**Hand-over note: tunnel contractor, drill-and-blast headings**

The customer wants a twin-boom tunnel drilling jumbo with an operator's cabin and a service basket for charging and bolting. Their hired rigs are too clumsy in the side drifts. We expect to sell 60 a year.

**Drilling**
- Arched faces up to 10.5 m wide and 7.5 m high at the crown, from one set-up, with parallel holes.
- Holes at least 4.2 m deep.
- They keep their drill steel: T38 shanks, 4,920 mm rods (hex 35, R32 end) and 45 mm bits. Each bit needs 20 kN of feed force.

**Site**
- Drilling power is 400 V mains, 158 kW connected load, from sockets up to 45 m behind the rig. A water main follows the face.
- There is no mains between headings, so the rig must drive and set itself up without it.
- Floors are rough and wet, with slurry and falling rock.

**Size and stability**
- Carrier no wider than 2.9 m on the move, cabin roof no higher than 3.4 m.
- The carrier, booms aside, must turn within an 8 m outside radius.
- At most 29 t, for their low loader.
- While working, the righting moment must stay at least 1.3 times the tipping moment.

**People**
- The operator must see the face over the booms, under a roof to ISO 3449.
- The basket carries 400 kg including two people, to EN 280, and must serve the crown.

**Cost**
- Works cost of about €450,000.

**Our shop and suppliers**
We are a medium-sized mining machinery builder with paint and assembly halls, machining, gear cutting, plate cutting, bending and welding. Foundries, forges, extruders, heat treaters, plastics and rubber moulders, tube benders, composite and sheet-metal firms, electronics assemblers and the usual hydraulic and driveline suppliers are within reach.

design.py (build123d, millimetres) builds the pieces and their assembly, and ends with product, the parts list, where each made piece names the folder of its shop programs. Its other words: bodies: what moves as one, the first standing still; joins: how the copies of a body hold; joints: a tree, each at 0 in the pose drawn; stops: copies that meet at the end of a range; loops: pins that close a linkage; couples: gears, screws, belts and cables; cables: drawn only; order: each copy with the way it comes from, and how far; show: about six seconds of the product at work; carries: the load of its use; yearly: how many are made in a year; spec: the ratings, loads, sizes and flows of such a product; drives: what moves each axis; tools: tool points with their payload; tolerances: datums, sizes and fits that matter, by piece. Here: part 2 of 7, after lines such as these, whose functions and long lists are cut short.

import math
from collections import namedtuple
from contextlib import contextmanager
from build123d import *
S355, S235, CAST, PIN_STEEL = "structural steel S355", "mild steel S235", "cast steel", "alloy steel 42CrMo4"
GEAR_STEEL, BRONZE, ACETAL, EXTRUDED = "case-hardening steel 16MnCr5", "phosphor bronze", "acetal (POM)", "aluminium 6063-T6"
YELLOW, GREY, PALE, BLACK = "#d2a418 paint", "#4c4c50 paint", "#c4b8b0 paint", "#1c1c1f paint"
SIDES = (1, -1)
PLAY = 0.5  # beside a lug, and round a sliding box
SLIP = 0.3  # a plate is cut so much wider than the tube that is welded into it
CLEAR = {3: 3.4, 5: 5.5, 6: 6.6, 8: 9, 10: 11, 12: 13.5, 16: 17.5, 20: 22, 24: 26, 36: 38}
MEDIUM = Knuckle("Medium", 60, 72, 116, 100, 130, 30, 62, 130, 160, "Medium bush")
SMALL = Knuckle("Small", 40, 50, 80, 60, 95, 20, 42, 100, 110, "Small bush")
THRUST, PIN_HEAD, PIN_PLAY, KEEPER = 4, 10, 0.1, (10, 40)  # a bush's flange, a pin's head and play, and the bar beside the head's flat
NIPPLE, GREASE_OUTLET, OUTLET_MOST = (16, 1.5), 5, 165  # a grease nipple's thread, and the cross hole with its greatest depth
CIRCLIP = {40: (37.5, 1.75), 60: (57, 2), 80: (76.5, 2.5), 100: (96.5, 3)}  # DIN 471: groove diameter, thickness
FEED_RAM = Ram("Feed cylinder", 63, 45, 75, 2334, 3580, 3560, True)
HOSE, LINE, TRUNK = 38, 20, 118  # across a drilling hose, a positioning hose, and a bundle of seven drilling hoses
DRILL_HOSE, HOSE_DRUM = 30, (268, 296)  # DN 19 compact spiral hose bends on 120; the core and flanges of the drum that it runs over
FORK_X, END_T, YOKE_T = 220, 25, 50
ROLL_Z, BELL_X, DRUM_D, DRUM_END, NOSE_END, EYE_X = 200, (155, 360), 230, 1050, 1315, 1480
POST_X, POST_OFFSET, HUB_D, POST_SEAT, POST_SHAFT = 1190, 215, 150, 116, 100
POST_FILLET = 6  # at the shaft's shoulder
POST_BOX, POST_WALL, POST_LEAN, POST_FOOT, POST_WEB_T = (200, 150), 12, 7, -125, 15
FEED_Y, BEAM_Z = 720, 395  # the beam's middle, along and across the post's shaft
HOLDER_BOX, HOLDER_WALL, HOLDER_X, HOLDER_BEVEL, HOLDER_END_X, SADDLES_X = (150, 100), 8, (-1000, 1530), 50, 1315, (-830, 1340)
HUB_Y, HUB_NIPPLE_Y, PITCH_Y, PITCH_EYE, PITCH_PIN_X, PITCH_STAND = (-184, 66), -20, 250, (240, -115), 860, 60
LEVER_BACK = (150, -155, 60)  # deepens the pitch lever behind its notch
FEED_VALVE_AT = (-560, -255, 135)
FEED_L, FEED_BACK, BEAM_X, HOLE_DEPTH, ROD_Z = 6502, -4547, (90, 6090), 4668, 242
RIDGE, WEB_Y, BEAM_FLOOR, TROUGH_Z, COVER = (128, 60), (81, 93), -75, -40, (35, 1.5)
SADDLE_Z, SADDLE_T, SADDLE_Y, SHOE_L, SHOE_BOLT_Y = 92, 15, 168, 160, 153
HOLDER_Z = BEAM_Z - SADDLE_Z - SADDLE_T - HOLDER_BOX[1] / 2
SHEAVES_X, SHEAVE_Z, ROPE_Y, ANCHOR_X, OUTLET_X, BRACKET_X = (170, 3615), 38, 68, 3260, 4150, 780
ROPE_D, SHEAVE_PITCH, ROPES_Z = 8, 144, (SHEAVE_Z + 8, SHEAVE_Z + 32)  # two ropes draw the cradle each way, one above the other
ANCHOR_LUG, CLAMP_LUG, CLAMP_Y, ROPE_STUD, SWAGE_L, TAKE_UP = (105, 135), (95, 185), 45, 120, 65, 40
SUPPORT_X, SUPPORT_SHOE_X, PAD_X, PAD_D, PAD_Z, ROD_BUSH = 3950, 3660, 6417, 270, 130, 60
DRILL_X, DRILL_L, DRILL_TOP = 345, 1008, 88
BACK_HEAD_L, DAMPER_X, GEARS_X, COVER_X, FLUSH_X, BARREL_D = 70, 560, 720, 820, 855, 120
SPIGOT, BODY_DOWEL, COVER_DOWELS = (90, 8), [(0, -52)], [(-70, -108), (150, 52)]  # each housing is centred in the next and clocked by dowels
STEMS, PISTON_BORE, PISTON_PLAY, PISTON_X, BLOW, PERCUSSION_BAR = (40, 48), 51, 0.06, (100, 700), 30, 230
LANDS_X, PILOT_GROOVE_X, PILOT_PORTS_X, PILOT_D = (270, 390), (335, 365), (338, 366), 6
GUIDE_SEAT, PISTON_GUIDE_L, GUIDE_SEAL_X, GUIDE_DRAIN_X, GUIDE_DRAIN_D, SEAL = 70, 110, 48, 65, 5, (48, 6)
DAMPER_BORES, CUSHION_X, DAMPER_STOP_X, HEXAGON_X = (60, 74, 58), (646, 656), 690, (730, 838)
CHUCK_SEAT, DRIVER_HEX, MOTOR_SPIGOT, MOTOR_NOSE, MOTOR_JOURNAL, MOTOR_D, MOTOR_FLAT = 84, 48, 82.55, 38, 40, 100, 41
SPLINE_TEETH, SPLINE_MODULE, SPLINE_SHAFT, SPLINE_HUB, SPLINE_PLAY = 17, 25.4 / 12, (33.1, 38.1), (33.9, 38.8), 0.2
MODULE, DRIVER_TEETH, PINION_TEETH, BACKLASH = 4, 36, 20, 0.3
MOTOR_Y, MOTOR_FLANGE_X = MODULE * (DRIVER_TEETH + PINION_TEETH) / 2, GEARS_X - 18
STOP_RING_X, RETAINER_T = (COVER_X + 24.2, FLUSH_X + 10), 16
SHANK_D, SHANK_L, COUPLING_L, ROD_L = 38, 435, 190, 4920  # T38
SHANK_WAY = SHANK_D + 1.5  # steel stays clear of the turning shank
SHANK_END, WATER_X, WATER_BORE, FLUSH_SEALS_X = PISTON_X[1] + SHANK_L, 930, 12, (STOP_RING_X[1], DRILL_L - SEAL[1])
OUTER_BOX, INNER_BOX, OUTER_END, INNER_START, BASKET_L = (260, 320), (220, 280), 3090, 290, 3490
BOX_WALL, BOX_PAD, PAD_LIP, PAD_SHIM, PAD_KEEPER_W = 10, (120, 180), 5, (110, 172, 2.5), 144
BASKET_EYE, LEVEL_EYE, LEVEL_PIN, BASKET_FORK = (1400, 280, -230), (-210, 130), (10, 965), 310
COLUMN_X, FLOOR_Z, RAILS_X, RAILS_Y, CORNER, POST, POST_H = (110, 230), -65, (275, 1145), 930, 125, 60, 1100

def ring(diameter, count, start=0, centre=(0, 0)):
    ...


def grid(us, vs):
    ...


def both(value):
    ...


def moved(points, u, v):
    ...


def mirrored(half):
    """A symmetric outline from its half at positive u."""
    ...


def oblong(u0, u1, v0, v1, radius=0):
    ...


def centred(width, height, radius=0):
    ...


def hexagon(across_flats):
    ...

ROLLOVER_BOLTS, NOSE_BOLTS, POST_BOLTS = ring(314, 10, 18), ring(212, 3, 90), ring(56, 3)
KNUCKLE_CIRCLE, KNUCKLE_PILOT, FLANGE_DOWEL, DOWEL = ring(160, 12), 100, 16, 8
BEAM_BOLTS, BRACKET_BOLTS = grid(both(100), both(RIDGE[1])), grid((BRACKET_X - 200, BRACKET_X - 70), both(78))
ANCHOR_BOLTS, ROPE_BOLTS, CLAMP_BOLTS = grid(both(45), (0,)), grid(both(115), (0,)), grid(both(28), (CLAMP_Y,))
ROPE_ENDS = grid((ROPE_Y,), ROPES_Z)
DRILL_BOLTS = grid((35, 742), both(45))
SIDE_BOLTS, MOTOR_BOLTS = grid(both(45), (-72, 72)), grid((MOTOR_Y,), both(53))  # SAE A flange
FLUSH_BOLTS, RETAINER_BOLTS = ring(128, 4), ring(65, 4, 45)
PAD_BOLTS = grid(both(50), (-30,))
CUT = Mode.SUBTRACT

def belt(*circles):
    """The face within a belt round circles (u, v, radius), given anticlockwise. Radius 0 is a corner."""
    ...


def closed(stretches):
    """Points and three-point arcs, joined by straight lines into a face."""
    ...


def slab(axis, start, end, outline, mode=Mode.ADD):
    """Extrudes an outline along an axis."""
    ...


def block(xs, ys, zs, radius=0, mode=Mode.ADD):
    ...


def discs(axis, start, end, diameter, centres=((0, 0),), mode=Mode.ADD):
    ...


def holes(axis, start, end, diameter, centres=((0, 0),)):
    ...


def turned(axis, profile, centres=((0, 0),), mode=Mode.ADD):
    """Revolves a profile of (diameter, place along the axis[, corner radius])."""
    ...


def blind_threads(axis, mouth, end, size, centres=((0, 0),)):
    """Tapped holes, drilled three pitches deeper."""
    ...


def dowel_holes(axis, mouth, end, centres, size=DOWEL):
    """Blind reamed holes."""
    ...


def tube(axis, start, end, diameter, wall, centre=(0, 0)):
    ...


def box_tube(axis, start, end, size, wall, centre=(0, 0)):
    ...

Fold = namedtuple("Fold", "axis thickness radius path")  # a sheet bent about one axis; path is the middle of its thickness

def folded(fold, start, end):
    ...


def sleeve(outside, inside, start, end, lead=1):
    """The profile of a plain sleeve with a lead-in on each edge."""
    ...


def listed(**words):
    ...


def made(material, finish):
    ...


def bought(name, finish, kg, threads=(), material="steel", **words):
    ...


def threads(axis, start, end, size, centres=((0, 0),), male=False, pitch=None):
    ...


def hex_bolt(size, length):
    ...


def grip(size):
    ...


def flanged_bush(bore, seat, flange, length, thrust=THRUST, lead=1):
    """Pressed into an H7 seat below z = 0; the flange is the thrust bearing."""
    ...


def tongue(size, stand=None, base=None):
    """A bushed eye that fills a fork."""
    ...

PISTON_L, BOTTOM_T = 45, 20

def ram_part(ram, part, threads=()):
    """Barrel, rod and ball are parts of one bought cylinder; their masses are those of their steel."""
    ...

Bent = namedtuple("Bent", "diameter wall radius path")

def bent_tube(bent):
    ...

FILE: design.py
@made(S355, PALE)
def make_knuckle_cap():
    with BuildPart() as p:
        tube("x", NOSE_END, NOSE_END + 8, DRUM_D + 8, 90)
        holes("x", NOSE_END, NOSE_END + 8, CLEAR[8], NOSE_BOLTS)
    return p.part


@made(S355, PALE)
def make_hose_eye():
    with BuildPart() as p:
        slab("y", -8, 8, belt((NOSE_END + 8, -70, 0), (EYE_X - 50, 0, 100), (EYE_X + 50, 0, 100), (EYE_X - 50, 0, 100), (NOSE_END + 8, 70, 0)))
        slab("y", -8, 8, belt((EYE_X - 50, 0, 72), (EYE_X + 50, 0, 72)), CUT)
    return p.part


# The post lies against the knuckle tube and leans outward; its pieces are drawn upright, about the rollover's axis
POST_Z, LEAN = -(DRUM_D + POST_BOX[1]) / 2, math.radians(POST_LEAN)
LEVERS_Y = [y - PITCH_Y for y in both((grip(SMALL) - SMALL.lug) / 2)]
SHAFT_FOOT, SHAFT_SHOULDER, SHAFT_TOP = LEVERS_Y[0] - SMALL.lug / 2, HUB_Y[0] - THRUST - 0.2, HUB_Y[1] + THRUST + 0.2
SHAFT_PROFILE = [(0, SHAFT_FOOT), (HUB_D - 4, SHAFT_FOOT), (HUB_D, SHAFT_FOOT + 2), (HUB_D, SHAFT_SHOULDER), (POST_SHAFT, SHAFT_SHOULDER, POST_FILLET),
                 (POST_SHAFT, SHAFT_TOP - 2), (POST_SHAFT - 4, SHAFT_TOP), (0, SHAFT_TOP)]
POST_TOP = (FEED_Y + SHAFT_FOOT) / math.cos(LEAN) - POST_Z * math.tan(LEAN)


@made(S355, PALE)
def make_knuckle_web():
    """Flares from a side of the post round half of the knuckle tube."""
    with BuildPart() as p:
        slab("x", *both(POST_WEB_T / 2), [(-122, -20), (-122, -238, 10), (110, -238, 40), (270, -170, 15), (270, -135, 15), (150, -90, 80), (128, 0), (0, 0)])
        holes("x", *both(POST_WEB_T), DRUM_D)
    return p.part


@made(S355, PALE)
def make_post_tube():
    rise, (far, near) = POST_BOX[1] * math.tan(LEAN), (POST_Z + z for z in both(POST_BOX[1]))
    with BuildPart() as p:
        box_tube("y", POST_FOOT, POST_TOP + rise, POST_BOX, POST_WALL, (0, POST_Z))
        slab("x", *both(POST_BOX[0]), [(POST_TOP + rise, far), (POST_TOP + rise, near), (POST_TOP - rise, near)], CUT)
    return p.part


@made(S355, PALE)
def make_post_foot():
    with BuildPart() as p:
        slab("y", POST_FOOT - 8, POST_FOOT, moved(centred(*(side - POST_WALL for side in POST_BOX), 18), 0, POST_Z))
    return p.part


@made(BRONZE, "bronze")
def make_post_bush():
    return flanged_bush(POST_SHAFT + 0.2, POST_SEAT, 135, 70, lead=POST_FILLET)


@made(S355, PALE)
def make_pitch_lever():
    """Two of them hold the post's shaft and the pitch cylinder's eye; the lower one closes the post."""
    with BuildPart() as p:
        slab("y", *both(SMALL.lug / 2), belt((-86, -90, 25), LEVER_BACK, (*PITCH_EYE, SMALL.nose), (0, 0, HUB_D / 2 + 30), (-86, 34, 25)))
        slab("y", *both(SMALL.lug), [(167, -102, 14), (300, -37), (300, 150), (42, 150)], CUT)  # room for the cylinder at full pitch
        holes("y", *both(SMALL.lug), HUB_D + SLIP)
        holes("y", *both(SMALL.lug), SMALL.pin, [PITCH_EYE])
    return p.part


@made(S355, PALE)
def make_post_shaft():
    with BuildPart() as p:
        turned("y", SHAFT_PROFILE)
        blind_threads("y", SHAFT_TOP, SHAFT_TOP - 30, 16, POST_BOLTS)
    return p.part


@made(S355, GREY)
def make_post_cap():
    with BuildPart() as p:
        discs("y", SHAFT_TOP, SHAFT_TOP + 15, HUB_D - 10)
        holes("y", SHAFT_TOP, SHAFT_TOP + 15, CLEAR[16], POST_BOLTS)
    return p.part


# ---------------------------------------------------------------- feed holder

HOLDER_SIDE, HOLDER_BACK = -HOLDER_BOX[0] / 2, HOLDER_Z - HOLDER_BOX[1] / 2
HOLDER_HEEL, HOLDER_TIP = (HOLDER_X[1] + x for x in both(HOLDER_BOX[1] / 2 * math.tan(math.radians(HOLDER_BEVEL))))
HOLDER_NOSE = Fold("y", 3, 10, [(HOLDER_HEEL - 60, HOLDER_BACK - 1.5), (HOLDER_HEEL + 4, HOLDER_BACK - 1.5), (HOLDER_TIP + 4, HOLDER_BACK + HOLDER_BOX[1] - 1.5)])
HOLDER_BOLTS, HOLDER_PORT_X, HOLDER_PORT_D = grid((1430,), both(40)), 1440, 36  # the extension cylinder's hoses come in at the port


@made(S355, GREY)
def make_holder_hub():
    with BuildPart() as p:
        tube("y", *HUB_Y, HUB_D, (HUB_D - POST_SEAT) / 2)
        holes("z", -HUB_D, 0, NIPPLE[0], [(0, HUB_NIPPLE_Y)])
    return p.part


@made(S355, GREY)
def make_holder_web():
    edge = HOLDER_BOX[0] / 2 - 2 * HOLDER_WALL
    with BuildPart() as p:
        slab("y", edge - 20, edge, belt((0, 0, HUB_D / 2 + 22), (210, HOLDER_BACK, 0), (-210, HOLDER_BACK, 0)))
        holes("y", edge - 20, edge, HUB_D + SLIP)
    return p.part


@made(S355, GREY)
def make_holder_tube():
    """A flat box that lies along the beam and runs out toward it; the extension cylinder slides inside."""
    with BuildPart() as p:
        box_tube("x", HOLDER_X[0], HOLDER_TIP, HOLDER_BOX, HOLDER_WALL, (0, HOLDER_Z))
        slab("y", *both(HOLDER_BOX[0]), [(HOLDER_HEEL, HOLDER_BACK), (HOLDER_TIP, HOLDER_BACK), (HOLDER_TIP, HOLDER_BACK + HOLDER_BOX[1])], CUT)
        holes("z", HOLDER_BACK, HOLDER_Z, 8, HOLDER_BOLTS)
        holes("y", *both(HOLDER_BOX[0]), HOLDER_PORT_D, [(HOLDER_PORT_X, HOLDER_Z)])
    return p.part


@made(S355, GREY)
def make_holder_end():
    """Stands inside the box and takes the extension cylinder's rod"""
    faces, room = (HOLDER_END_X, HOLDER_END_X + END_T), [side - 2 * HOLDER_WALL - SLIP for side in HOLDER_BOX]
    with BuildPart() as p:
        slab("x", *faces, moved(centred(*room, HOLDER_WALL), 0, HOLDER_Z))
        holes("x", *faces, CLEAR[36], [(0, HOLDER_Z)])
    return p.part


@made(S235, GREY)
def make_holder_nose():
    with BuildPart() as p:
        folded(HOLDER_NOSE, *both(HOLDER_BOX[0] / 2 - 5))
        holes("z", HOLDER_BACK - 3, HOLDER_BACK, CLEAR[8], HOLDER_BOLTS)
    return p.part


def shoe_bolts(*places):
    return [(x + along, side * SHOE_BOLT_Y) for x in places for along in both(50) for side in SIDES]


@made(S355, GREY)
def make_holder_saddle():
    """Drawn like the saddles on top of the beam, and fitted upside down."""
    with BuildPart() as p:
        block(both(130), both(SADDLE_Y + 8), (SADDLE_Z, SADDLE_Z + SADDLE_T), 20)
        holes("z", SADDLE_Z, SADDLE_Z + SADDLE_T, CLEAR[12], shoe_bolts(0))
    return p.part


FIN_X = (PITCH_PIN_X + PITCH_STAND, 1110, 1280)  # the pitch bracket's back, and its front at the guard rail and at the holder
GUARD_RAIL = Bent(34, 4, 70, [(1488, HOLDER_SIDE, 0), (1488, -170, 0), (1400, -265, 0), (FIN_X[1], -265, 0)])


@made(S355, GREY)
def make_pitch_bracket():
    back, front, root = FIN_X
    with BuildPart() as p:
        slab("z", *both(YOKE_T / 2), [(back, HOLDER_SIDE), (back, -295, 10), (front, -295, 10), (front, -230, 20), (root, HOLDER_SIDE - 12), (root, HOLDER_SIDE)])
    return p.part


@made(S355, YELLOW)
def make_pitch_tongue():
    return tongue(SMALL, PITCH_STAND, YOKE_T)


@made(S235, PALE)
def make_guard_rail():
    return bent_tube(GUARD_RAIL)


FEED_VALVE_BOLTS = grid(both(130), (0,))
VALVE_SHELF = Fold("x", 12, 38, [(HOLDER_SIDE - 6, HOLDER_Z + 30), (HOLDER_SIDE - 6, FEED_VALVE_AT[2] + 6), (FEED_VALVE_AT[1] - 135, FEED_VALVE_AT[2] + 6)])


@made(S355, YELLOW)
def make_valve_shelf():
    _, y, z = FEED_VALVE_AT
    with BuildPart() as p:
        folded(VALVE_SHELF, *both(160))
        holes("z", z, z + 12, 12, moved(FEED_VALVE_BOLTS, 0, y))
    return p.part


@bought("feed and anti-jamming valve block, 250 bar, 24 V, CANopen", YELLOW, 22)
def make_feed_valve():
    with BuildPart() as p:
        block(both(150), both(70), (0, 15), 10)
        block(both(105), both(85), (15, 130), 10)
        discs("z", 130, 175, 40, grid((-65, 0, 65), both(40)))
        holes("z", 0, 15, CLEAR[12], FEED_VALVE_BOLTS)
    return p.part


VALVE_GUARD = Fold("x", 6, 20, mirrored([(122, 0), (122, 188)]))


@made(S235, PALE)
def make_valve_guard():
    """An open frame round the valve and its coils."""
    with BuildPart() as p:
        folded(VALVE_GUARD, *both(115))
        slab("y", -130, 130, oblong(-85, 85, 25, 125, 10), CUT)
        for side in SIDES:
            block(both(85), (side * 8, side * 82), (180, 200), 10, CUT)
    return p.part


# ---------------------------------------------------------------- feed


def on_ridge(along, off, flank=1, z=RIDGE[1]):
    """A point so far along a flank of a guide ridge from its crest, and so far off it."""
    return (RIDGE[0] + (off - along) * math.sqrt(0.5), z + flank * (along + off) * math.sqrt(0.5))


def angle_section(leg, wall):
    return [(0, 0), (leg, 0), (leg, wall), (wall, wall), (wall, leg), (0, leg)]


def over_ridge(off, z=RIDGE[1]):
    """Lays an angle section over a ridge, its outer faces so far off the flanks."""
    return Pos(0, *on_ridge(-off, off, 1, z)) * Rot(135, 0, 0)


def bead(z):
    """A ridge with the two lips under which its cover's edges lie."""
    lip = [(34, 0), (34, 1.8), (30, 1.8), (30, 5), (38, 5), (38, -11.5)]
    return [on_ridge(*p, -1, z) for p in lip[::-1]] + [on_ridge(0, 0, 1, z)] + [on_ridge(*p, 1, z) for p in lip]


BEAM_OUTLINE = mirrored([(90, BEAM_FLOOR), *bead(-RIDGE[1]), *bead(RIDGE[1]), (WEB_Y[0], 67), (WEB_Y[0], TROUGH_Z + 6), (75, TROUGH_Z)])
BEAM_WINDOWS = ((300, 200, 50, 12), (5960, 170, 110, 12))  # cuttings fall out through them
BEAM_VOID = mirrored([(58, -67), (62, -63), (62, -51), (58, -47)])  # the double bottom


@made(EXTRUDED, "aluminium")
def make_feed_beam():
    with BuildPart() as p:
        slab("x", *BEAM_X, BEAM_OUTLINE)
        slab("x", *BEAM_X, BEAM_VOID, CUT)
        blind_threads("x", BEAM_X[0], BEAM_X[0] + 36, 16, BEAM_BOLTS)
        blind_threads("x", BEAM_X[1], BEAM_X[1] - 36, 16, BEAM_BOLTS)
        blind_threads("z", BEAM_FLOOR, BEAM_FLOOR + 24, 12, BRACKET_BOLTS)
        holes("y", *both(RIDGE[0]), CLEAR[12], moved(ANCHOR_BOLTS + ROPE_BOLTS, ANCHOR_X, 0) + moved(ANCHOR_BOLTS, OUTLET_X, 0))
        for x, *window in BEAM_WINDOWS:
            slab("z", BEAM_FLOOR, TROUGH_Z, moved(centred(*window), x, 0), CUT)
    return p.part


@made("stainless steel 304", "stainless steel")
def make_rail_cover():
    with BuildPart() as p:
        slab("x", BEAM_X[0] + 0.2, BEAM_X[1] - 0.2, angle_section(*COVER))
    return p.part


PAD, PAD_SEAT = (35, 6), 7.7
SHOE_LIP = [(27.4, PAD_SEAT), (27.4, 5.8), (32, 5.8)]
SHOE_OUTLINE = [(120, 28), (SADDLE_Y, 28), (SADDLE_Y, SADDLE_Z), (120, SADDLE_Z), *[on_ridge(*p) for p in SHOE_LIP[::-1]], on_ridge(-PAD_SEAT, PAD_SEAT),
                *[on_ridge(*p, -1) for p in SHOE_LIP]]


@made(EXTRUDED, "aluminium")
def make_slide_shoe():
    """Its lips hold the pad's edges."""
    with BuildPart() as p:
        slab("x", *both(SHOE_L / 2), SHOE_OUTLINE)
        blind_threads("z", SADDLE_Z, SADDLE_Z - 26, 12, grid(both(50), (SHOE_BOLT_Y,)))
        holes("y", RIDGE[0], SADDLE_Y, 8, [(0, RIDGE[1])])
    return p.part


@made(ACETAL, "white plastic")
def make_slide_pad():
    """The tip of a screw in the shoe keeps it from sliding out."""
    with BuildPart() as p:
        slab("x", *both(SHOE_L / 2), angle_section(*PAD))
        Cylinder(CLEAR[8] / 2, 2 * PAD[0], rotation=(-45, 0, 0), mode=CUT)
    return p.part


def beam_plate(start):
    slab("x", start, start + 20, centred(256, 176, 15))
    holes("x", start, start + 20, CLEAR[16], BEAM_BOLTS)


@made(S355, PALE)
def make_beam_end():
    with BuildPart() as p:
        beam_plate(BEAM_X[0] - 20)
        holes("x", BEAM_X[0] - 20, BEAM_X[0], CLEAR[36])
    return p.part


@made(S355, PALE)
def make_nose_flange():
    with BuildPart() as p:
        beam_plate(BEAM_X[1])
    return p.part


@made(S355, PALE)
def make_nose_cheek():
    with BuildPart() as p:
        slab("y", -6, 6, [(BEAM_X[1] + 20, -80), (PAD_X, 25), (PAD_X, 190), (PAD_X - 60, 190), (PAD_X - 80, 80, 15), (BEAM_X[1] + 20, 80)])
    return p.part


@made(S355, PALE)
def make_nose_web():
    with BuildPart() as p:
        block((BEAM_X[1] + 20, PAD_X), both(60), (40, 52))
    return p.part


@made(S355, PALE)
def make_nose_gusset():
    x = BEAM_X[1] + 20
    with BuildPart() as p:
        slab("z", -5, 5, [(x, 0), (x + 110, 0), (x + 110, 8), (x + 8, 54), (x, 54)])
    return p.part


@made(S355, PALE)
def make_pad_plate():
    with BuildPart() as p:
        slab("x", PAD_X, PAD_X + END_T, belt((0, PAD_Z, PAD_D / 2), (0, ROD_Z, 58)))
        holes("x", PAD_X, PAD_X + END_T, ROD_BUSH, [(0, ROD_Z)])
    return p.part


def pad_form():
    back = PAD_X + END_T
    with BuildPart() as p:
        turned("x", [(0, back), (PAD_D, back), (PAD_D - 6, FEED_L - 12), (PAD_D - 28, FEED_L), (0, FEED_L)], [(0, PAD_Z)])
        turned("x", [(0, back - 1), (84, back - 1), (94, FEED_L + 1), (0, FEED_L + 1)], [(0, ROD_Z)], CUT)
    return p.part


@made("rubber NR", "#cfc6c0 rubber")
def make_front_pad():
    """Cored with rings from behind"""
    back = PAD_X + END_T
    with BuildPart() as p:
        add(pad_form())
        for inner, outer in ((0, 32), (68, 100), (136, 168), (200, 226)):
            turned("x", [(inner, back), (outer, back), (outer - 4, FEED_L - 17), (inner + 4 * bool(inner), FEED_L - 17)], [(0, PAD_Z)], CUT)
    return p.part


@made(ACETAL, "black plastic")
def make_rod_bush():
    """A wearing part: it slips into its plate, and a DIN 471 circlip keeps it there."""
    shank, (groove, clip), land = ROD_BUSH - 0.3, CIRCLIP[ROD_BUSH], -END_T - 0.3
    with BuildPart() as p:
        turned("z", [(43, land - 8), (shank - 2, land - 8), (shank, land - 7), (shank, land - clip - 0.15), (groove, land - clip - 0.15), (groove, land),
                     (shank, land), (shank, 0), (85, 0), (85, 15), (45, 15), (43, 14)])
    return p.part


@made(S355, YELLOW)
def make_bracket_foot():
    with BuildPart() as p:
        block((BRACKET_X - 260, BRACKET_X + 15), both(90), (BEAM_FLOOR - 20, BEAM_FLOOR), 15)
        holes("z", BEAM_FLOOR - 20, BEAM_FLOOR, CLEAR[12], BRACKET_BOLTS)
    return p.part


@made(S355, YELLOW)
def make_bracket_face():
    top, axis = BEAM_FLOOR - 20, HOLDER_Z - BEAM_Z
    with BuildPart() as p:
        slab("x", BRACKET_X - END_T, BRACKET_X, belt((0, axis, 65), (75, top, 0), (-75, top, 0)))
        holes("x", BRACKET_X - END_T, BRACKET_X, CLEAR[36], [(0, axis)])
    return p.part


@made(S355, YELLOW)
def make_bracket_gusset():
    top, face = BEAM_FLOOR - 20, BRACKET_X - END_T
    with BuildPart() as p:
        slab("y", -6, 6, [(face, top), (face - 220, top), (face - 220, top - 12), (face - 20, top - 100), (face, top - 100)])
    return p.part


@made(S355, YELLOW)
def make_anchor_foot():
    with BuildPart() as p:
        slab("y", WEB_Y[1], WEB_Y[1] + 12, centred(140, 52, 8))
        holes("y", WEB_Y[1], WEB_Y[1] + 12, CLEAR[12], ANCHOR_BOLTS)
    return p.part


# Heights at the drum and in the anchors: water and percussion hoses; rotation and air hoses with their diameters; the feed cylinder's pair
HOSE_Z, DRILL_LINES, FEED_LINE_Z, HOSE_Y = (140, 183, 226), ((263, LINE), (291, LINE), (316, 14)), 70, 225


@made(S355, YELLOW)
def make_hose_anchor():
    with BuildPart() as p:
        slab("x", -7.5, 7.5, [(WEB_Y[1] + 12, -22), (270, -22, 30), (270, 350, 30), (185, 350, 30), (185, 22, 8), (WEB_Y[1] + 12, 22)])
        slab("x", -7.5, 7.5, oblong(HOSE_Y - 21, HOSE_Y + 21, FEED_LINE_Z - 15, DRILL_LINES[-1][0] + 15, 15), CUT)
    return p.part


ANCHOR_Y = (WEB_Y[0] - 40, WEB_Y[0])

@made(S355, "zinc steel")
def make_rope_anchor():
    """Each rope's stud passes one of its two lugs, and is tensioned and locked there by a nut on each side"""
    (near, far), (lower, upper) = ANCHOR_LUG, ROPES_Z
    with BuildPart() as p:
        slab("y", *ANCHOR_Y, mirrored([(far, -22, 6), (far, upper + 10, 1), (near, upper + 10, 1), (near, lower - 21, 8)]))
        holes("y", *ANCHOR_Y, 12, ANCHOR_BOLTS + ROPE_BOLTS)
        holes("x", *both(far), CLEAR[12], ROPE_ENDS)
    return p.part


@bought("threaded terminal M12 x 120, class 8.8, swaged on the 8 mm feed rope (compacted, steel core, grade 2160, breaking load 60 kN)", "zinc steel", 0.2,
        threads("z", 0, -ROPE_STUD, 12, male=True))
def make_rope_terminal():
    with BuildPart() as p:
        turned("z", [(0, -ROPE_STUD), (12, -ROPE_STUD), (12, 0), (16, 0), (16, SWAGE_L - 8), (11, SWAGE_L), (0, SWAGE_L)])
        slab("z", 0, 12, hexagon(18))
    return p.part


SHEAVE_RINGS, RINGS_Z = (40, 54, 68), (SHEAVE_Z + 4, SHEAVE_Z + 42)
JOURNAL_THREAD = (SADDLE_Z, SADDLE_Z - 46)


@ram_part(FEED_RAM, "barrel", threads("z", *JOURNAL_THREAD, 20, grid(SHEAVES_X, (0,))))
def make_feed_cylinder_barrel():
    """The barrel travels, with a sheave on the journal of each of its two blocks, under a DIN 471 circlip"""
    mouth, seat, (groove, clip), land = BEAM_X[0] + 20, SHEAVE_RINGS[0] - 0.03, CIRCLIP[SHEAVE_RINGS[0]], RINGS_Z[1] + 0.3
    with BuildPart() as p:
        discs("x", mouth, mouth + FEED_RAM.barrel, FEED_RAM.outside)
        for x in SHEAVES_X:
            block((x - 50, x + 50), both(42), (-39, SHEAVE_Z))
        turned("z", [(0, SHEAVE_Z), (50, SHEAVE_Z), (50, RINGS_Z[0]), (seat, RINGS_Z[0]), (seat, land), (groove, land), (groove, land + clip + 0.15), (seat, land + clip + 0.15),
                     (seat, SADDLE_Z - 1.5), (seat - 3, SADDLE_Z), (0, SADDLE_Z)], grid(SHEAVES_X, (0,)))
        holes("x", mouth, mouth + 110, FEED_RAM.rod + 0.2)
        holes("x", mouth + 110, mouth + 110 + PISTON_L + FEED_RAM.stroke, FEED_RAM.bore)
        holes("z", *JOURNAL_THREAD, 20, grid(SHEAVES_X, (0,)))
    return p.part


@ram_part(FEED_RAM, "rod", threads("x", BEAM_X[0], BEAM_X[0] - 56, 36, male=True))
def make_feed_cylinder_rod():
    piston = BEAM_X[0] + 130 + FEED_RAM.stroke
    with BuildPart() as p:
        discs("x", BEAM_X[0] - 56, BEAM_X[0], 36)
        discs("x", BEAM_X[0], piston, FEED_RAM.rod)
        discs("x", piston, piston + PISTON_L, FEED_RAM.bore - 0.2)
    return p.part


SHEAVE_BEARING = "rope sheave bearing NNF 5008, 40 x 68 x 38, full complement of rollers, sealed and greased for life, C 80 kN, C0 116 kN"
SHEAVE_D, GROOVE_FLOOR, GROOVE_R = 156, SHEAVE_PITCH - ROPE_D, 4.25  # the beam's webs, close beside the rim, keep the ropes in their grooves


@bought(SHEAVE_BEARING, "steel", 0.22)
def make_sheave_inner_ring():
    with BuildPart() as p:
        discs("z", *RINGS_Z, SHEAVE_RINGS[1] - 0.2)
        holes("z", *RINGS_Z, SHEAVE_RINGS[0])
    return p.part


@bought(SHEAVE_BEARING, "steel", 0.31)
def make_sheave_outer_ring():
    with BuildPart() as p:
        discs("z", RINGS_Z[0] + PLAY, RINGS_Z[1] - PLAY, SHEAVE_RINGS[2])
        holes("z", *RINGS_Z, SHEAVE_RINGS[1])
    return p.part


def sheave_profile():
    seat, low, top = SHEAVE_RINGS[2] - 0.02, SHEAVE_Z + PLAY, SADDLE_Z - PLAY
    rim, shoulder = sum(ROPES_Z) - low, RINGS_Z[0] + PLAY
    return [(62, low), (SHEAVE_D, low), (SHEAVE_D, rim), (92, rim), (92, top), (seat + 2, top), (seat, top - 1), (seat, shoulder), (62, shoulder)]


@made("steel C45", "zinc steel")
def make_rope_sheave():
    with BuildPart() as p:
        turned("z", sheave_profile())
        for z in ROPES_Z:
            revolve(Plane.XZ * belt((GROOVE_FLOOR / 2 + GROOVE_R, z, GROOVE_R), (SHEAVE_D, z, GROOVE_R)), Axis.Z, mode=CUT)
    return p.part


def saddle(start, end, shoes):
    block((start, end), both(SADDLE_Y + 8), (SADDLE_Z, SADDLE_Z + SADDLE_T), 15)
    holes("z", SADDLE_Z, SADDLE_Z + SADDLE_T, CLEAR[12], shoe_bolts(*shoes))


@made(S355, GREY)
def make_drum_saddle():
    with BuildPart() as p:
        saddle(90, 275, [SHEAVES_X[0] + 20])
        holes("z", SADDLE_Z, SADDLE_Z + SADDLE_T, CLEAR[20], [(SHEAVES_X[0], 0)])
    return p.part


DRUM_Z, DRUM_SCREW_Z = (SADDLE_Z + SADDLE_T, 335), 330
DRUM_ROOM = 1.5  # over the drum, which grows when the hoses warm it


@made("steel C45", "zinc steel")
def make_drum_axle():
    low, high = DRUM_Z
    with BuildPart() as p:
        turned("z", [(21, low), (47.9, low), (49.9, low + 1), (49.9, high), (70, high), (70, high + 13), (66, high + 15),
                     (33, high + 15), (33, DRUM_SCREW_Z), (21, DRUM_SCREW_Z)])
    return p.part


@made(ACETAL, "black plastic")
def make_hose_drum():
    """The hoses bend round it on five times their diameter."""
    (core, rim), low, high = HOSE_DRUM, DRUM_Z[0] + 0.3, DRUM_Z[1] - DRUM_ROOM
    flanks = [(z - d / 2 - 1, z + d / 2 + 1) for z, d in (*grid(HOSE_Z, (DRILL_HOSE,)), *DRILL_LINES)]
    grooves = [corner for start, end in flanks for corner in ((rim, start), (core, start), (core, end), (rim, end))]
    with BuildPart() as p:
        turned("z", [(50.3, low), (rim - 24, low), (rim, low + 12), *grooves, (rim, high - 5), (rim - 10, high), (50.3, high)])
    return p.part


@made(S355, PALE)
def make_support_saddle():
    """The cradle meets its rear edge at the bottom of the hole."""
    with BuildPart() as p:
        saddle(CRADLE_END + HOLE_DEPTH - FEED_RAM.stroke, SUPPORT_X + 35, [SUPPORT_SHOE_X])
        holes("z", SADDLE_Z, SADDLE_Z + SADDLE_T, CLEAR[20], [(SHEAVES_X[1], 0)])
    return p.part


@made(S355, PALE)
def make_rod_support():
    with BuildPart() as p:
        slab("x", SUPPORT_X, SUPPORT_X + END_T, belt((-110, DRUM_Z[0], 0), (110, DRUM_Z[0], 0), (0, ROD_Z, 58)))
        holes("x", SUPPORT_X, SUPPORT_X + END_T, ROD_BUSH, [(0, ROD_Z)])
    return p.part


CRADLE_SHOES, CLAMP_X, CRADLE_END = (DRILL_X + 90, DRILL_X + 730), DRILL_X + 400, DRILL_X + 830
CLAMPS_X, CLAMP_T, CLAMP_STEP = [CLAMP_X + along for along in both(sum(CLAMP_LUG) / 2)], 60, (57, 12)


@made(S355, GREY)
def make_cradle():
    with BuildPart() as p:
        saddle(DRILL_X - 10, CRADLE_END, CRADLE_SHOES)
        holes("z", SADDLE_Z, DRUM_Z[0], CLEAR[16], moved(DRILL_BOLTS, DRILL_X, 0))
        holes("z", SADDLE_Z, DRUM_Z[0], CLEAR[16], [(x + u, side * v) for x in CLAMPS_X for u, v in CLAMP_BOLTS for side in SIDES])
    return p.part


@made(S355, "zinc steel")
def make_rope_clamp():
    """Holds two ropes' studs under the cradle, each between its collar and two nuts"""
    half, low = (CLAMP_LUG[1] - CLAMP_LUG[0]) / 2, SADDLE_Z - CLAMP_T
    with BuildPart() as p:
        block(both(half), (CLAMP_Y - 20, WEB_Y[0] - 1), (low, SADDLE_Z))
        block(both(half), (0, CLAMP_STEP[0]), (low, low + CLAMP_STEP[1]), mode=CUT)  # passes over the feed cylinder's blocks
        holes("z", low, SADDLE_Z, 16, CLAMP_BOLTS)
        holes("x", *both(half), CLEAR[12], ROPE_ENDS)
    return p.part


# ---------------------------------------------------------------- rock drill

DRILL_FOOT = DRUM_Z[0] - ROD_Z
GEAR_CASE = [(-95, DRILL_FOOT), (95, DRILL_FOOT), (175, -70, 30), (175, 72, 30), (70, 96, 30), (-95, 96, 40)]


@made(PIN_STEEL, BLACK)
def make_back_head():
    with BuildPart() as p:
        slab("x", 0, BACK_HEAD_L, mirrored([(80, DRILL_FOOT), (80, DRILL_TOP + 8, 30)]))
        holes("x", 0, BACK_HEAD_L, CLEAR[16], SIDE_BOLTS)
        holes("x", 0, BACK_HEAD_L, 24)
        holes("x", BACK_HEAD_L - SPIGOT[1], BACK_HEAD_L, SPIGOT[0])
        holes("x", 0, BACK_HEAD_L, DOWEL, BODY_DOWEL)
        blind_threads("z", DRILL_FOOT, DRILL_FOOT + 26, 16, DRILL_BOLTS[:2])
    return p.part


@bought("breather plug M24", "zinc steel", 0.15, threads("x", 0, 24, 24, male=True))
def make_breather():
    with BuildPart() as p:
        slab("x", -16, 0, hexagon(36))
        discs("x", 0, 24, 24)
        holes("x", -16, 24, 8)
    return p.part


OIL_PORTS_X, ACCUMULATORS_X, VALVE_FACES, AIR_X, DAMPER_PORT_X = (215, 415), (315, 515), (-94, -54), 704, sum(CUSHION_X) / 2
CYLINDER_X = (BACK_HEAD_L - SPIGOT[1] + 0.2, DAMPER_X + SPIGOT[1] - 0.2)
SMALL_PORTS = grid((CYLINDER_X[0] + GUIDE_DRAIN_X, *PILOT_PORTS_X, CYLINDER_X[1] - GUIDE_DRAIN_X), (0,))


@bought("pilot-operated percussion valve block, 230 bar, 92 l/min, 60 Hz, with damper outlet and O-rings", "zinc steel", 7.5,
        threads("y", VALVE_FACES[0], VALVE_FACES[0] + 20, 24, grid(ACCUMULATORS_X, (0,)), pitch=1.5))
def make_percussion_valve():
    """Pressure at its pilot port joins the rear chamber to pressure, none joins it to return; the maker's spool runs inside the block"""
    with BuildPart() as p:
        slab("y", *VALVE_FACES, oblong(SMALL_PORTS[0][0] - 20, ACCUMULATORS_X[1] + 35, -30, 30, 6))
        holes("y", *VALVE_FACES, CLEAR[24], grid(OIL_PORTS_X, (0,)))
        holes("y", VALVE_FACES[0], VALVE_FACES[0] + 20, 24, grid(ACCUMULATORS_X, (0,)))
        holes("y", VALVE_FACES[1] - 10, VALVE_FACES[1], PILOT_D, SMALL_PORTS)
    return p.part


@bought("hollow bolt M24x64 with bonded seal", "zinc steel", 0.2, threads("z", -36, -64, 24, male=True))
def make_hollow_bolt():
    with BuildPart() as p:
        add(hex_bolt(24, 64))
        holes("z", -64, -12, 15)
        holes("x", -12, 12, 11, [(0, -20)])
    return p.part


def cylinder_end(end, face, inward):
    """The guide's seat and the spigot round it."""
    floor, spigot = end + inward * PISTON_GUIDE_L, SPIGOT[0] - 0.05
    return [(PISTON_BORE, floor), (GUIDE_SEAT, floor), (GUIDE_SEAT, end + inward), (GUIDE_SEAT + 2, end), (spigot - 2, end), (spigot, end + inward), (spigot, face), (BARREL_D, face)]


CYLINDER_PROFILE = cylinder_end(CYLINDER_X[0], BACK_HEAD_L, 1) + cylinder_end(CYLINDER_X[1], DAMPER_X, -1)[::-1]


@made(PIN_STEEL, BLACK)
def make_percussion_cylinder():
    """The outer small ports drain the guides, the third is the valve's pilot, and the second its return."""
    with BuildPart() as p:
        turned("x", CYLINDER_PROFILE)
        block((BACK_HEAD_L, DAMPER_X), (-BARREL_D, VALVE_FACES[1]), both(BARREL_D), mode=CUT)
        holes("y", -BARREL_D, 0, 24, grid(OIL_PORTS_X, (0,)))
        holes("y", -BARREL_D, 0, PILOT_D, SMALL_PORTS)
        dowel_holes("x", BACK_HEAD_L, BACK_HEAD_L + 13, BODY_DOWEL)
    return p.part


def piston_guide(stem):
    """42 mm of close gap throttle the oil, a groove drains what passes, and the seal behind it sees only the return's pressure."""
    drain = (GUIDE_DRAIN_X - 3, GUIDE_DRAIN_X + 3)
    with BuildPart() as p:
        turned("x", sleeve(GUIDE_SEAT + 0.06, stem, 0, PISTON_GUIDE_L, 0.5))
        holes("x", GUIDE_SEAL_X, GUIDE_SEAL_X + SEAL[1], stem + 10)
        holes("x", *drain, stem + 6)
        turned("x", oblong(GUIDE_SEAT - 6, BARREL_D, *drain), mode=CUT)
        holes("z", 0, BARREL_D, GUIDE_DRAIN_D, [(GUIDE_DRAIN_X, 0)])
    return p.part


@made(BRONZE, "bronze")
def make_rear_piston_guide():
    return piston_guide(STEMS[0])


@made(BRONZE, "bronze")
def make_front_piston_guide():
    return piston_guide(STEMS[1])


def seal(outside, inside):
    """Drawn with its lip a seventh of its section into the face on which it runs."""
    with BuildPart() as p:
        turned("x", sleeve(outside, inside, 0, SEAL[1], 1.4))
    return p.part


def step_seal(sizes):
    return bought(f"step seal {sizes} x 6, PTFE lip on a rubber ring, 400 bar, 15 m/s", "black rubber", 0.008, material="rubber NBR")


@step_seal("40 x 50")
def make_rear_guide_seal():
    return seal(STEMS[0] + 10, STEMS[0] - 1.6)


@step_seal("48 x 58")
def make_front_guide_seal():
    return seal(STEMS[1] + 10, STEMS[1] - 1.6)


@step_seal("60 x 52")
def make_damper_stem_seal():
    return seal(DAMPER_BORES[0] + 1.3, DAMPER_BORES[0] - 8)


@step_seal("74 x 66")
def make_damper_collar_seal():
    return seal(DAMPER_BORES[1] + 1.3, DAMPER_BORES[1] - 8)


@bought("flushing seal 38 x 48 x 6", "black rubber", 0.005, material="rubber NBR")
def make_flushing_seal():
    return seal(SEAL[0], SHANK_D - 1.6)


PISTON_FITS = [diameter - PISTON_PLAY for diameter in (STEMS[0], PISTON_BORE, STEMS[1])]


@made(GEAR_STEEL, "steel")
def make_impact_piston():
    """Its lands seal by their gap alone. 21 mm back, its front edge opens the pilot port to pressure; 2 mm before the blow, its groove vents that port."""
    (tail, nose), (rear, land, front), (start, end) = PISTON_X, PISTON_FITS, PILOT_GROOVE_X
    with BuildPart() as p:
        turned("x", [(0, tail), (rear - 2, tail), (rear, tail + 1), (rear, LANDS_X[0]), (land, LANDS_X[0]), (land, start), (PISTON_BORE - 5, start), (PISTON_BORE - 5, end),
                     (land, end), (land, LANDS_X[1]), (front, LANDS_X[1]), (front, DAMPER_X - 5), (SHANK_D, DAMPER_X + 20), (SHANK_D, nose - 1), (SHANK_D - 2, nose), (0, nose)])
    return p.part


@made(PIN_STEEL, BLACK)
def make_damper_housing():
    """The cushion's oil comes in from above, and its accumulator stands on the flat."""
    (_, bore, lip), (recess, depth), spigot = DAMPER_BORES, SPIGOT, CHUCK_SEAT - 0.05
    with BuildPart() as p:
        turned("x", [(recess + 2, DAMPER_X), (BARREL_D - 2, DAMPER_X), (BARREL_D, DAMPER_X + 1), (BARREL_D, GEARS_X - 1), (BARREL_D - 2, GEARS_X), (spigot, GEARS_X),
                     (spigot, GEARS_X + depth - 1), (spigot - 2, GEARS_X + depth), (lip, GEARS_X + depth), (lip, DAMPER_STOP_X), (bore, DAMPER_STOP_X),
                     (bore, DAMPER_X + depth + 1), (bore + 2, DAMPER_X + depth), (recess, DAMPER_X + depth), (recess, DAMPER_X + 1)])
        block((DAMPER_X, GEARS_X), (-BARREL_D, VALVE_FACES[1]), both(BARREL_D), mode=CUT)
        holes("y", -BARREL_D, 0, 24, [(DAMPER_PORT_X, 0)])
        holes("z", 0, BARREL_D, 12, [(DAMPER_PORT_X, 0), (AIR_X, 0)])  # the second takes oil mist for the shank and the gears
        dowel_holes("x", GEARS_X, GEARS_X - 13, BODY_DOWEL)
    return p.part


@made(BRONZE, "bronze")
def make_damper_liner():
    with BuildPart() as p:
        turned("x", sleeve(DAMPER_BORES[1] + 0.06, DAMPER_BORES[0], CYLINDER_X[1], CUSHION_X[0], 0.5))
    return p.part


DAMPER_FITS, DAMPER_SEALS_X = [bore - 0.1 for bore in DAMPER_BORES[:2]], (622, 678)


@made(GEAR_STEEL, "steel")
def make_damper_piston():
    """Oil behind its collar holds it forward with 34 kN against the feed force, and gives way by up to 10 mm to the recoil."""
    (stem, collar), bore, nose, tail, face = DAMPER_FITS, SHANK_D + 1, DAMPER_BORES[2] - 2, DAMPER_SEALS_X[0] - 10, HEXAGON_X[0]
    with BuildPart() as p:
        turned("x", [(bore + 2, tail), (stem - 2, tail), (stem, tail + 1), (stem, CUSHION_X[1]), (collar, CUSHION_X[1]), (collar, DAMPER_STOP_X - 1), (collar - 2, DAMPER_STOP_X),
                     (nose, DAMPER_STOP_X), (nose, face - 0.5), (nose - 1, face), (bore + 1, face), (bore, face - 0.5), (bore, tail + 1)])
        for diameter, x in zip(DAMPER_BORES, DAMPER_SEALS_X):
            turned("x", oblong(diameter - 8, BARREL_D, x, x + SEAL[1]), mode=CUT)
    return p.part


GEAR_ROOM_X, GEAR_ROOMS = 762, [(0, 158), (MOTOR_Y, 94)]


@made(PIN_STEEL, BLACK)
def make_gear_housing():
    with BuildPart() as p:
        slab("x", GEARS_X, COVER_X, GEAR_CASE)
        for y, diameter in GEAR_ROOMS:
            holes("x", GEAR_ROOM_X, COVER_X, diameter, [(y, 0)])
        holes("x", GEARS_X, COVER_X, CHUCK_SEAT)
        holes("x", GEARS_X, COVER_X, MOTOR_SPIGOT, [(MOTOR_Y, 0)])
        holes("x", GEARS_X, COVER_X, CLEAR[16], SIDE_BOLTS)
        blind_threads("x", GEARS_X, GEARS_X + 22, 12, MOTOR_BOLTS)
        dowel_holes("x", GEARS_X, GEARS_X + 13, BODY_DOWEL)
        dowel_holes("x", COVER_X, COVER_X - 13, COVER_DOWELS)
        blind_threads("z", DRILL_FOOT, DRILL_FOOT + 26, 16, DRILL_BOLTS[2:])
    return p.part


@listed(material=S355, finish=BLACK, threads=threads("x", COVER_X, FLUSH_X, 16, SIDE_BOLTS))
def make_gear_cover():
    with BuildPart() as p:
        slab("x", COVER_X, FLUSH_X, GEAR_CASE)
        holes("x", COVER_X, FLUSH_X, CHUCK_SEAT)
        holes("x", COVER_X, FLUSH_X, 16, SIDE_BOLTS)
        holes("x", COVER_X, FLUSH_X, 10, FLUSH_BOLTS)
        holes("x", COVER_X, FLUSH_X, DOWEL, COVER_DOWELS)
    return p.part


@made(BRONZE, "bronze")
def make_chuck_bush():
    return flanged_bush(70, CHUCK_SEAT, 98, 24)


def gear_outline(teeth):
    """Involute teeth of 20 degrees, the first on +u, with the root fillets that the hob's corners leave."""
    pressure, pitch, corner = math.radians(20), MODULE * teeth / 2, 0.2 * MODULE
    base, tip, depth, half = pitch * math.cos(pressure), pitch + MODULE, 1.25 * MODULE - corner, (math.pi * MODULE / 2 - BACKLASH) / 2

    def flank(radius):
        roll = math.acos(base / radius)
        return radius, half / pitch + math.tan(pressure) - pressure - math.tan(roll) + roll

    def fillet(slope):
        u, v = depth * math.tan(slope) + corner * math.sin(slope), pitch - depth - corner * math.cos(slope)
        return math.hypot(u, v), (half + depth * (math.tan(pressure) + math.tan(slope)) + corner / math.cos(pressure)) / pitch - math.atan2(u, v)

    root = [fillet(slope) for slope in (0, math.pi / 4, math.pi / 2 - pressure)]
    low = root[-1][0] + 0.2
    face = [flank(radius) for radius in (low, (low + tip) / 2, tip)]
    return closed([[Vector(radius, 0).rotate(Axis.Z, 360 * tooth / teeth + side * math.degrees(angle)) for radius, angle in arc[::-side]]
                   for tooth in range(teeth) for side, arc in ((-1, root), (-1, face), (1, face), (1, root))])


TEETH_X = (GEAR_ROOM_X + THRUST + 0.2, COVER_X - THRUST - 0.2)
DRIVER_X = (GEAR_ROOM_X - 24, COVER_X + 23)
DRIVER_HUB = [(0, DRIVER_X[0]), (67.9, DRIVER_X[0]), (69.9, DRIVER_X[0] + 1), (69.9, DRIVER_X[1] - 1), (67.9, DRIVER_X[1]), (0, DRIVER_X[1])]


@made(PIN_STEEL, "steel")
def make_driver_gear():
    with BuildPart() as p:
        turned("x", DRIVER_HUB)
        slab("x", *TEETH_X, gear_outline(DRIVER_TEETH))
        slab("x", GEARS_X, FLUSH_X, hexagon(DRIVER_HEX), CUT)
    return p.part


def spline_outline(minor, major, play=0):
    """Teeth of 30 degrees, the first on +u; their involute flanks are drawn straight"""
    pitch, half = SPLINE_MODULE * SPLINE_TEETH, (math.pi * SPLINE_MODULE / 2 - play) / 2
    flank = [(d / 2, (2 * half + (pitch - d) * math.tan(math.radians(30))) / pitch) for d in (minor, major)]
    corners = [(radius, math.tau * tooth / SPLINE_TEETH + side * angle) for tooth in range(SPLINE_TEETH) for side in (-1, 1) for radius, angle in flank[::-side]]
    return [(radius * math.cos(turn), radius * math.sin(turn)) for radius, turn in corners]


@made(PIN_STEEL, "steel")
def make_pinion():
    """Splined through to ANSI B92.1, side fit; the gears' oil mist wets the flanks."""
    with BuildPart() as p:
        slab("x", GEAR_ROOM_X + 0.3, COVER_X - 0.3, gear_outline(PINION_TEETH))
        slab("x", GEARS_X, COVER_X, spline_outline(SPLINE_SHAFT[0], SPLINE_HUB[1]), CUT)
        holes("x", GEARS_X, COVER_X, SPLINE_HUB[0])
    return p.part


@made(PIN_STEEL, BLACK)
def make_flushing_head():
    with BuildPart() as p:
        turned("x", [(SHANK_WAY, FLUSH_X), (146, FLUSH_X), (150, FLUSH_X + 2), (150, FLUSH_X + 43), (146, FLUSH_X + 45), (106, FLUSH_X + 45), (106, DRILL_L - 30),
                     (80, DRILL_L), (SHANK_WAY, DRILL_L)])
        for x in FLUSH_SEALS_X:
            holes("x", x, x + SEAL[1], SEAL[0])
        holes("z", 0, BARREL_D, 20, [(WATER_X, 0)])
        holes("x", FLUSH_X, FLUSH_X + 45, CLEAR[10], FLUSH_BOLTS)
        holes("x", FLUSH_X, FLUSH_SEALS_X[0], CHUCK_SEAT)
        blind_threads("x", DRILL_L, DRILL_L - 13, 6, RETAINER_BOLTS)
    return p.part


@made(PIN_STEEL, "steel")
def make_stop_ring():
    """Centres the flushing head in the gear cover. It lies 6 mm ahead of the shank's shoulder, which meets it only when the rod is pulled out."""
    with BuildPart() as p:
        turned("x", sleeve(CHUCK_SEAT - 0.05, SHANK_WAY, *STOP_RING_X, 0.5))
    return p.part


@made(BRONZE, "bronze")
def make_seal_retainer():
    """It is the shank's front guide too."""
    with BuildPart() as p:
        turned("x", sleeve(86, SHANK_D + 0.2, DRILL_L, DRILL_L + RETAINER_T, 0.5))
        holes("x", DRILL_L, DRILL_L + RETAINER_T, CLEAR[6], RETAINER_BOLTS)
    return p.part


ORBITAL = "orbital hydraulic motor 160 cm3, 210 bar, heavy frame, SAE A flange with long pilot, 38.1 splined shaft 17T 12/24, side load 16 kN"


@bought(ORBITAL, BLACK, 10)
def make_rotation_motor():
    """The long pilot holds its front bearing close behind the pinion; the flats give room to the screws"""
    with BuildPart() as p:
        discs("x", GEARS_X - 180, MOTOR_FLANGE_X, MOTOR_D, [(MOTOR_Y, 0)])
        block((0, GEARS_X), (0, 2 * MOTOR_Y), both(MOTOR_FLAT), mode=Mode.INTERSECT)
        slab("x", MOTOR_FLANGE_X, GEARS_X, belt((MOTOR_Y, -53, 15), (MOTOR_Y + 1, 0, 47), (MOTOR_Y, 53, 15), (MOTOR_Y - 1, 0, 47)))
        discs("x", GEARS_X, GEARS_X + MOTOR_NOSE, MOTOR_SPIGOT - 0.08, [(MOTOR_Y, 0)])
        chamfer(p.edges().sort_by(Axis.X)[-1], 1)
        holes("x", GEARS_X - 100, GEARS_X + MOTOR_NOSE, MOTOR_JOURNAL + 0.1, [(MOTOR_Y, 0)])
        holes("x", GEARS_X - 130, GEARS_X - 100, 60.2, [(MOTOR_Y, 0)])
        holes("x", MOTOR_FLANGE_X, GEARS_X, CLEAR[12], MOTOR_BOLTS)
    return p.part


@bought(ORBITAL, "steel", 2.5)
def make_rotation_shaft():
    with BuildPart() as p:
        discs("x", GEARS_X - 129.9, GEARS_X - 100.1, 60)
        discs("x", GEARS_X - 110, GEAR_ROOM_X - 1, MOTOR_JOURNAL)
        slab("x", GEAR_ROOM_X - 1, COVER_X - 4, spline_outline(*SPLINE_SHAFT, SPLINE_PLAY))
    return p.part


@bought("diaphragm accumulator, nitrogen, 250 bar", BLACK, 4, threads("z", 0, -16, 24, male=True, pitch=1.5))
def make_accumulator():
    with BuildPart() as p:
        turned("z", [(0, -16), (24, -16), (24, 0), (44, 0), (44, 12), (124, 12), (124, 70, 25), (24, 70), (24, 82), (0, 82)])
    return p.part


T38, R32 = 15.6, 12.7  # the leads of the rope threads


@bought("shank adapter T38 x 435", "blackened steel", 4.3, threads("x", SHANK_END, SHANK_END - COUPLING_L / 2, SHANK_D, male=True, pitch=T38))
def make_shank():
    with BuildPart() as p:
        discs("x", PISTON_X[1], SHANK_END, SHANK_D)
        slab("x", *HEXAGON_X, hexagon(DRIVER_HEX - 0.2))
        turned("x", oblong(SHANK_D - 8, SHANK_D, WATER_X - 12, WATER_X + 12), mode=CUT)
        holes("z", *both(SHANK_D), WATER_BORE + 2, [(WATER_X, 0)])
        holes("x", WATER_X, SHANK_END, WATER_BORE)
    return p.part


@bought("coupling sleeve T38, 55 x 190", "blackened steel", 1.9, threads("x", SHANK_END - COUPLING_L / 2, SHANK_END + COUPLING_L / 2, SHANK_D, pitch=T38))
def make_coupling():
    with BuildPart() as p:
        turned("x", sleeve(55, SHANK_D, SHANK_END - COUPLING_L / 2, SHANK_END + COUPLING_L / 2, 2))
    return p.part


ROD_END = SHANK_END + ROD_L


@bought("drifter rod T38 - hex 35 - R32, 4920 long", "blackened steel", 37,
        threads("x", SHANK_END, SHANK_END + COUPLING_L / 2, SHANK_D, male=True, pitch=T38) + threads("x", ROD_END, ROD_END - 65, 32, male=True, pitch=R32))
def make_drill_rod():
    with BuildPart() as p:
        discs("x", SHANK_END, SHANK_END + 120, SHANK_D)
        slab("x", SHANK_END + 120, ROD_END - 90, hexagon(35))
        discs("x", ROD_END - 90, ROD_END, 32)
        holes("x", SHANK_END, ROD_END, WATER_BORE)
    return p.part


@bought("button bit 45 mm, R32", "steel", 0.8, threads("x", ROD_END - 65, ROD_END, 32, pitch=R32))
def make_drill_bit():
    face = ROD_END + 75
    with BuildPart() as p:
        turned("x", [(32, ROD_END - 65), (41, ROD_END - 65), (41, face - 25), (45, face - 5), (38, face), (0, face), (0, ROD_END), (32, ROD_END)])
        discs("x", face, face + 4, 9, ring(26, 5))
        holes("x", ROD_END, face, WATER_BORE)
    return p.part


# ---------------------------------------------------------------- basket boom

INNER_END, BOX_ROOM = BASKET_L - BASKET_FORK - END_T, [side - 2 * BOX_WALL for side in OUTER_BOX]


@made(S355, YELLOW)
def make_outer_box():
    with BuildPart() as p:
        box_tube("x", FORK_X + END_T, OUTER_END, OUTER_BOX, BOX_WALL)
    return p.part


@made(S355, YELLOW)
def make_box_root():
    with BuildPart() as p:
        slab("x", FORK_X, FORK_X + END_T, centred(OUTER_BOX[0] + 30, OUTER_BOX[1] + 30, 30))
        holes("x", FORK_X, FORK_X + END_T, CLEAR[36])
    return p.part


def round_outer_box(start, end):
    slab("x", start, end, centred(OUTER_BOX[0] + SLIP, OUTER_BOX[1] + SLIP, 20), CUT)


@made(S355, YELLOW)
def make_box_yoke():
    x, y, z = BASKET_EYE
    faces = (x + MEDIUM.stand, x + MEDIUM.stand + YOKE_T)
    with BuildPart() as p:
        slab("x", *faces, mirrored([(y + 100, z - 100, 40), (y + 100, z + 110, 40), (165, 195, 30)]))
        round_outer_box(*faces)
    return p.part


@made(S355, YELLOW)
def make_box_gusset():
    x, y = BASKET_EYE[0] + MEDIUM.stand + YOKE_T, OUTER_BOX[0] / 2
    with BuildPart() as p:
        slab("z", -10, 10, [(x, y), (x + 380, y), (x + 380, y + 15), (x + 20, BASKET_EYE[1] + 80), (x, BASKET_EYE[1] + 80)])
    return p.part


def pad_seats(size, way):
    """The frames of the pads on a box's four walls; z points from the wall into the gap, which lies outside (1) or inside (-1)."""
    return [Rot(90 * k, 0, 0) * Pos(0, 0, way * size[1 - k % 2] / 2) for k in range(4)]


def pad_notch(start, end):
    """The room for a pad's lip, and the threads for its keeper."""
    with BuildPart() as p:
        slab("x", start, end, oblong(*both(BOX_PAD[1] / 2 + PLAY), -PAD_LIP - PLAY, 1))
        discs("x", start, end, 12, PAD_BOLTS)
    return p.part


@made(S355, YELLOW)
def make_box_collar():
    faces = (OUTER_END, OUTER_END + END_T)
    with BuildPart() as p:
        slab("x", *faces, centred(OUTER_BOX[0] + 90, OUTER_BOX[1] + 90, 30))
        slab("x", *faces, centred(*BOX_ROOM, BOX_WALL), CUT)
        add([seat * pad_notch(*faces) for seat in pad_seats(BOX_ROOM, -1)], mode=CUT)
    return p.part


PAD_FACES, SHIM_POCKET = (PAD_SHIM[2] - 1, (BOX_ROOM[0] - INNER_BOX[0]) / 2 - SLIP), (PAD_SHIM[0] + 0.4, PAD_SHIM[1] + 0.4, 12)


@made(ACETAL, "black plastic")
def make_box_pad():
    """Lies between the two boxes and bears beside their corners, where the walls are stiff."""
    (length, width), (back, face) = BOX_PAD, PAD_FACES
    with BuildPart() as p:
        slab("y", *both(width / 2), [(-length, back), (0, back), (0, -PAD_LIP), (END_T - 0.2, -PAD_LIP), (END_T - 0.2, face), (-length, face)])
        slab("z", 0, PAD_SHIM[2], moved(centred(*SHIM_POCKET), -length / 2, 0), CUT)
    return p.part


@made("stainless steel 304", "stainless steel")
def make_pad_shim():
    """Chosen from 1 to 5 thick, to suit the boxes as rolled and the pad as worn."""
    with BuildPart() as p:
        slab("z", 0, PAD_SHIM[2], moved(centred(*PAD_SHIM[:2], 12), -BOX_PAD[0] / 2, 0))
    return p.part


@made(S355, YELLOW)
def make_pad_keeper():
    with BuildPart() as p:
        slab("x", END_T, END_T + 10, oblong(*both(PAD_KEEPER_W / 2), -48, 5, 6))
        holes("x", END_T, END_T + 10, CLEAR[12], PAD_BOLTS)
    return p.part


@made(S355, YELLOW)
def make_inner_box():
    with BuildPart() as p:
        box_tube("x", INNER_START, INNER_END, INNER_BOX, BOX_WALL)
    return p.part


@made(S355, YELLOW)
def make_box_tail():
    faces = (INNER_START - END_T, INNER_START)
    with BuildPart() as p:
        slab("x", *faces, centred(*INNER_BOX, 16))
        holes("x", *faces, 110)
        add([seat * pad_notch(*faces) for seat in pad_seats(INNER_BOX, 1)], mode=CUT)
    return p.part


@made(S355, YELLOW)
def make_box_head():
    with BuildPart() as p:
        slab("x", INNER_END, INNER_END + END_T, oblong(-130, 130, -190, 210, 30))
        holes("x", INNER_END, INNER_END + END_T, CLEAR[36])
    return p.part


@made(S355, YELLOW)
def make_basket_cheek():
    with BuildPart() as p:
        slab("y", *both(MEDIUM.lug / 2), belt((-BASKET_FORK, -175, 0), (0, 0, MEDIUM.nose), (-BASKET_FORK, 55, 0)))
        holes("y", *both(MEDIUM.lug), MEDIUM.pin)
    return p.part

# ---------------------------------------------------------------- basket

RAIL_Z = FLOOR_Z + POST_H + POST / 2
BASKET_MID, BASKET_HALF = sum(RAILS_X) / 2, (RAILS_X[1] - RAILS_X[0]) / 2
MITRE, TOP_RAILS = 22.5, {"Long top rail": 2 * (RAILS_Y - CORNER), "Corner top rail": CORNER * math.sqrt(2), "Side top rail": 2 * (BASKET_HALF - CORNER)}
CORNER_RAIL_L, MID_RAIL_Z, KICK_OUT = (CORNER - POST / 2) * math.sqrt(2), FLOOR_Z + 600, POST / 2 + 1.5
KICK_BOARD = Fold("z", 3, 20, mirrored([(BASKET_HALF + KICK_OUT, 0), (BASKET_HALF + KICK_OUT, RAILS_Y - 80), (BASKET_HALF - 80, RAILS_Y + KICK_OUT)]))
CONTROL_HOOD = Fold("y", 3, 20, [(RAILS_X[0] + 60, RAIL_Z + POST / 2 + 1.5), (RAILS_X[0] - 120, RAIL_Z + POST / 2 + 1.5), (RAILS_X[0] - 260, RAIL_Z - 30)])
STATION_BOLTS, TILT_BOLTS, TAB_T = grid((0,), (640, 960)), grid(both(45), (380,)), 15
LAMP_TILT, CAGE, CAGE_Z, CAGE_BAR = 33, (100, 180), (200, 430), 14
BAY_W, SIDE_RAILS_Z = 2 * (BASKET_HALF - CORNER) - POST, (FLOOR_Z + 420, FLOOR_Z + 820)
HARNESS_EYES = grid(both(60), (FLOOR_Z + 300,))
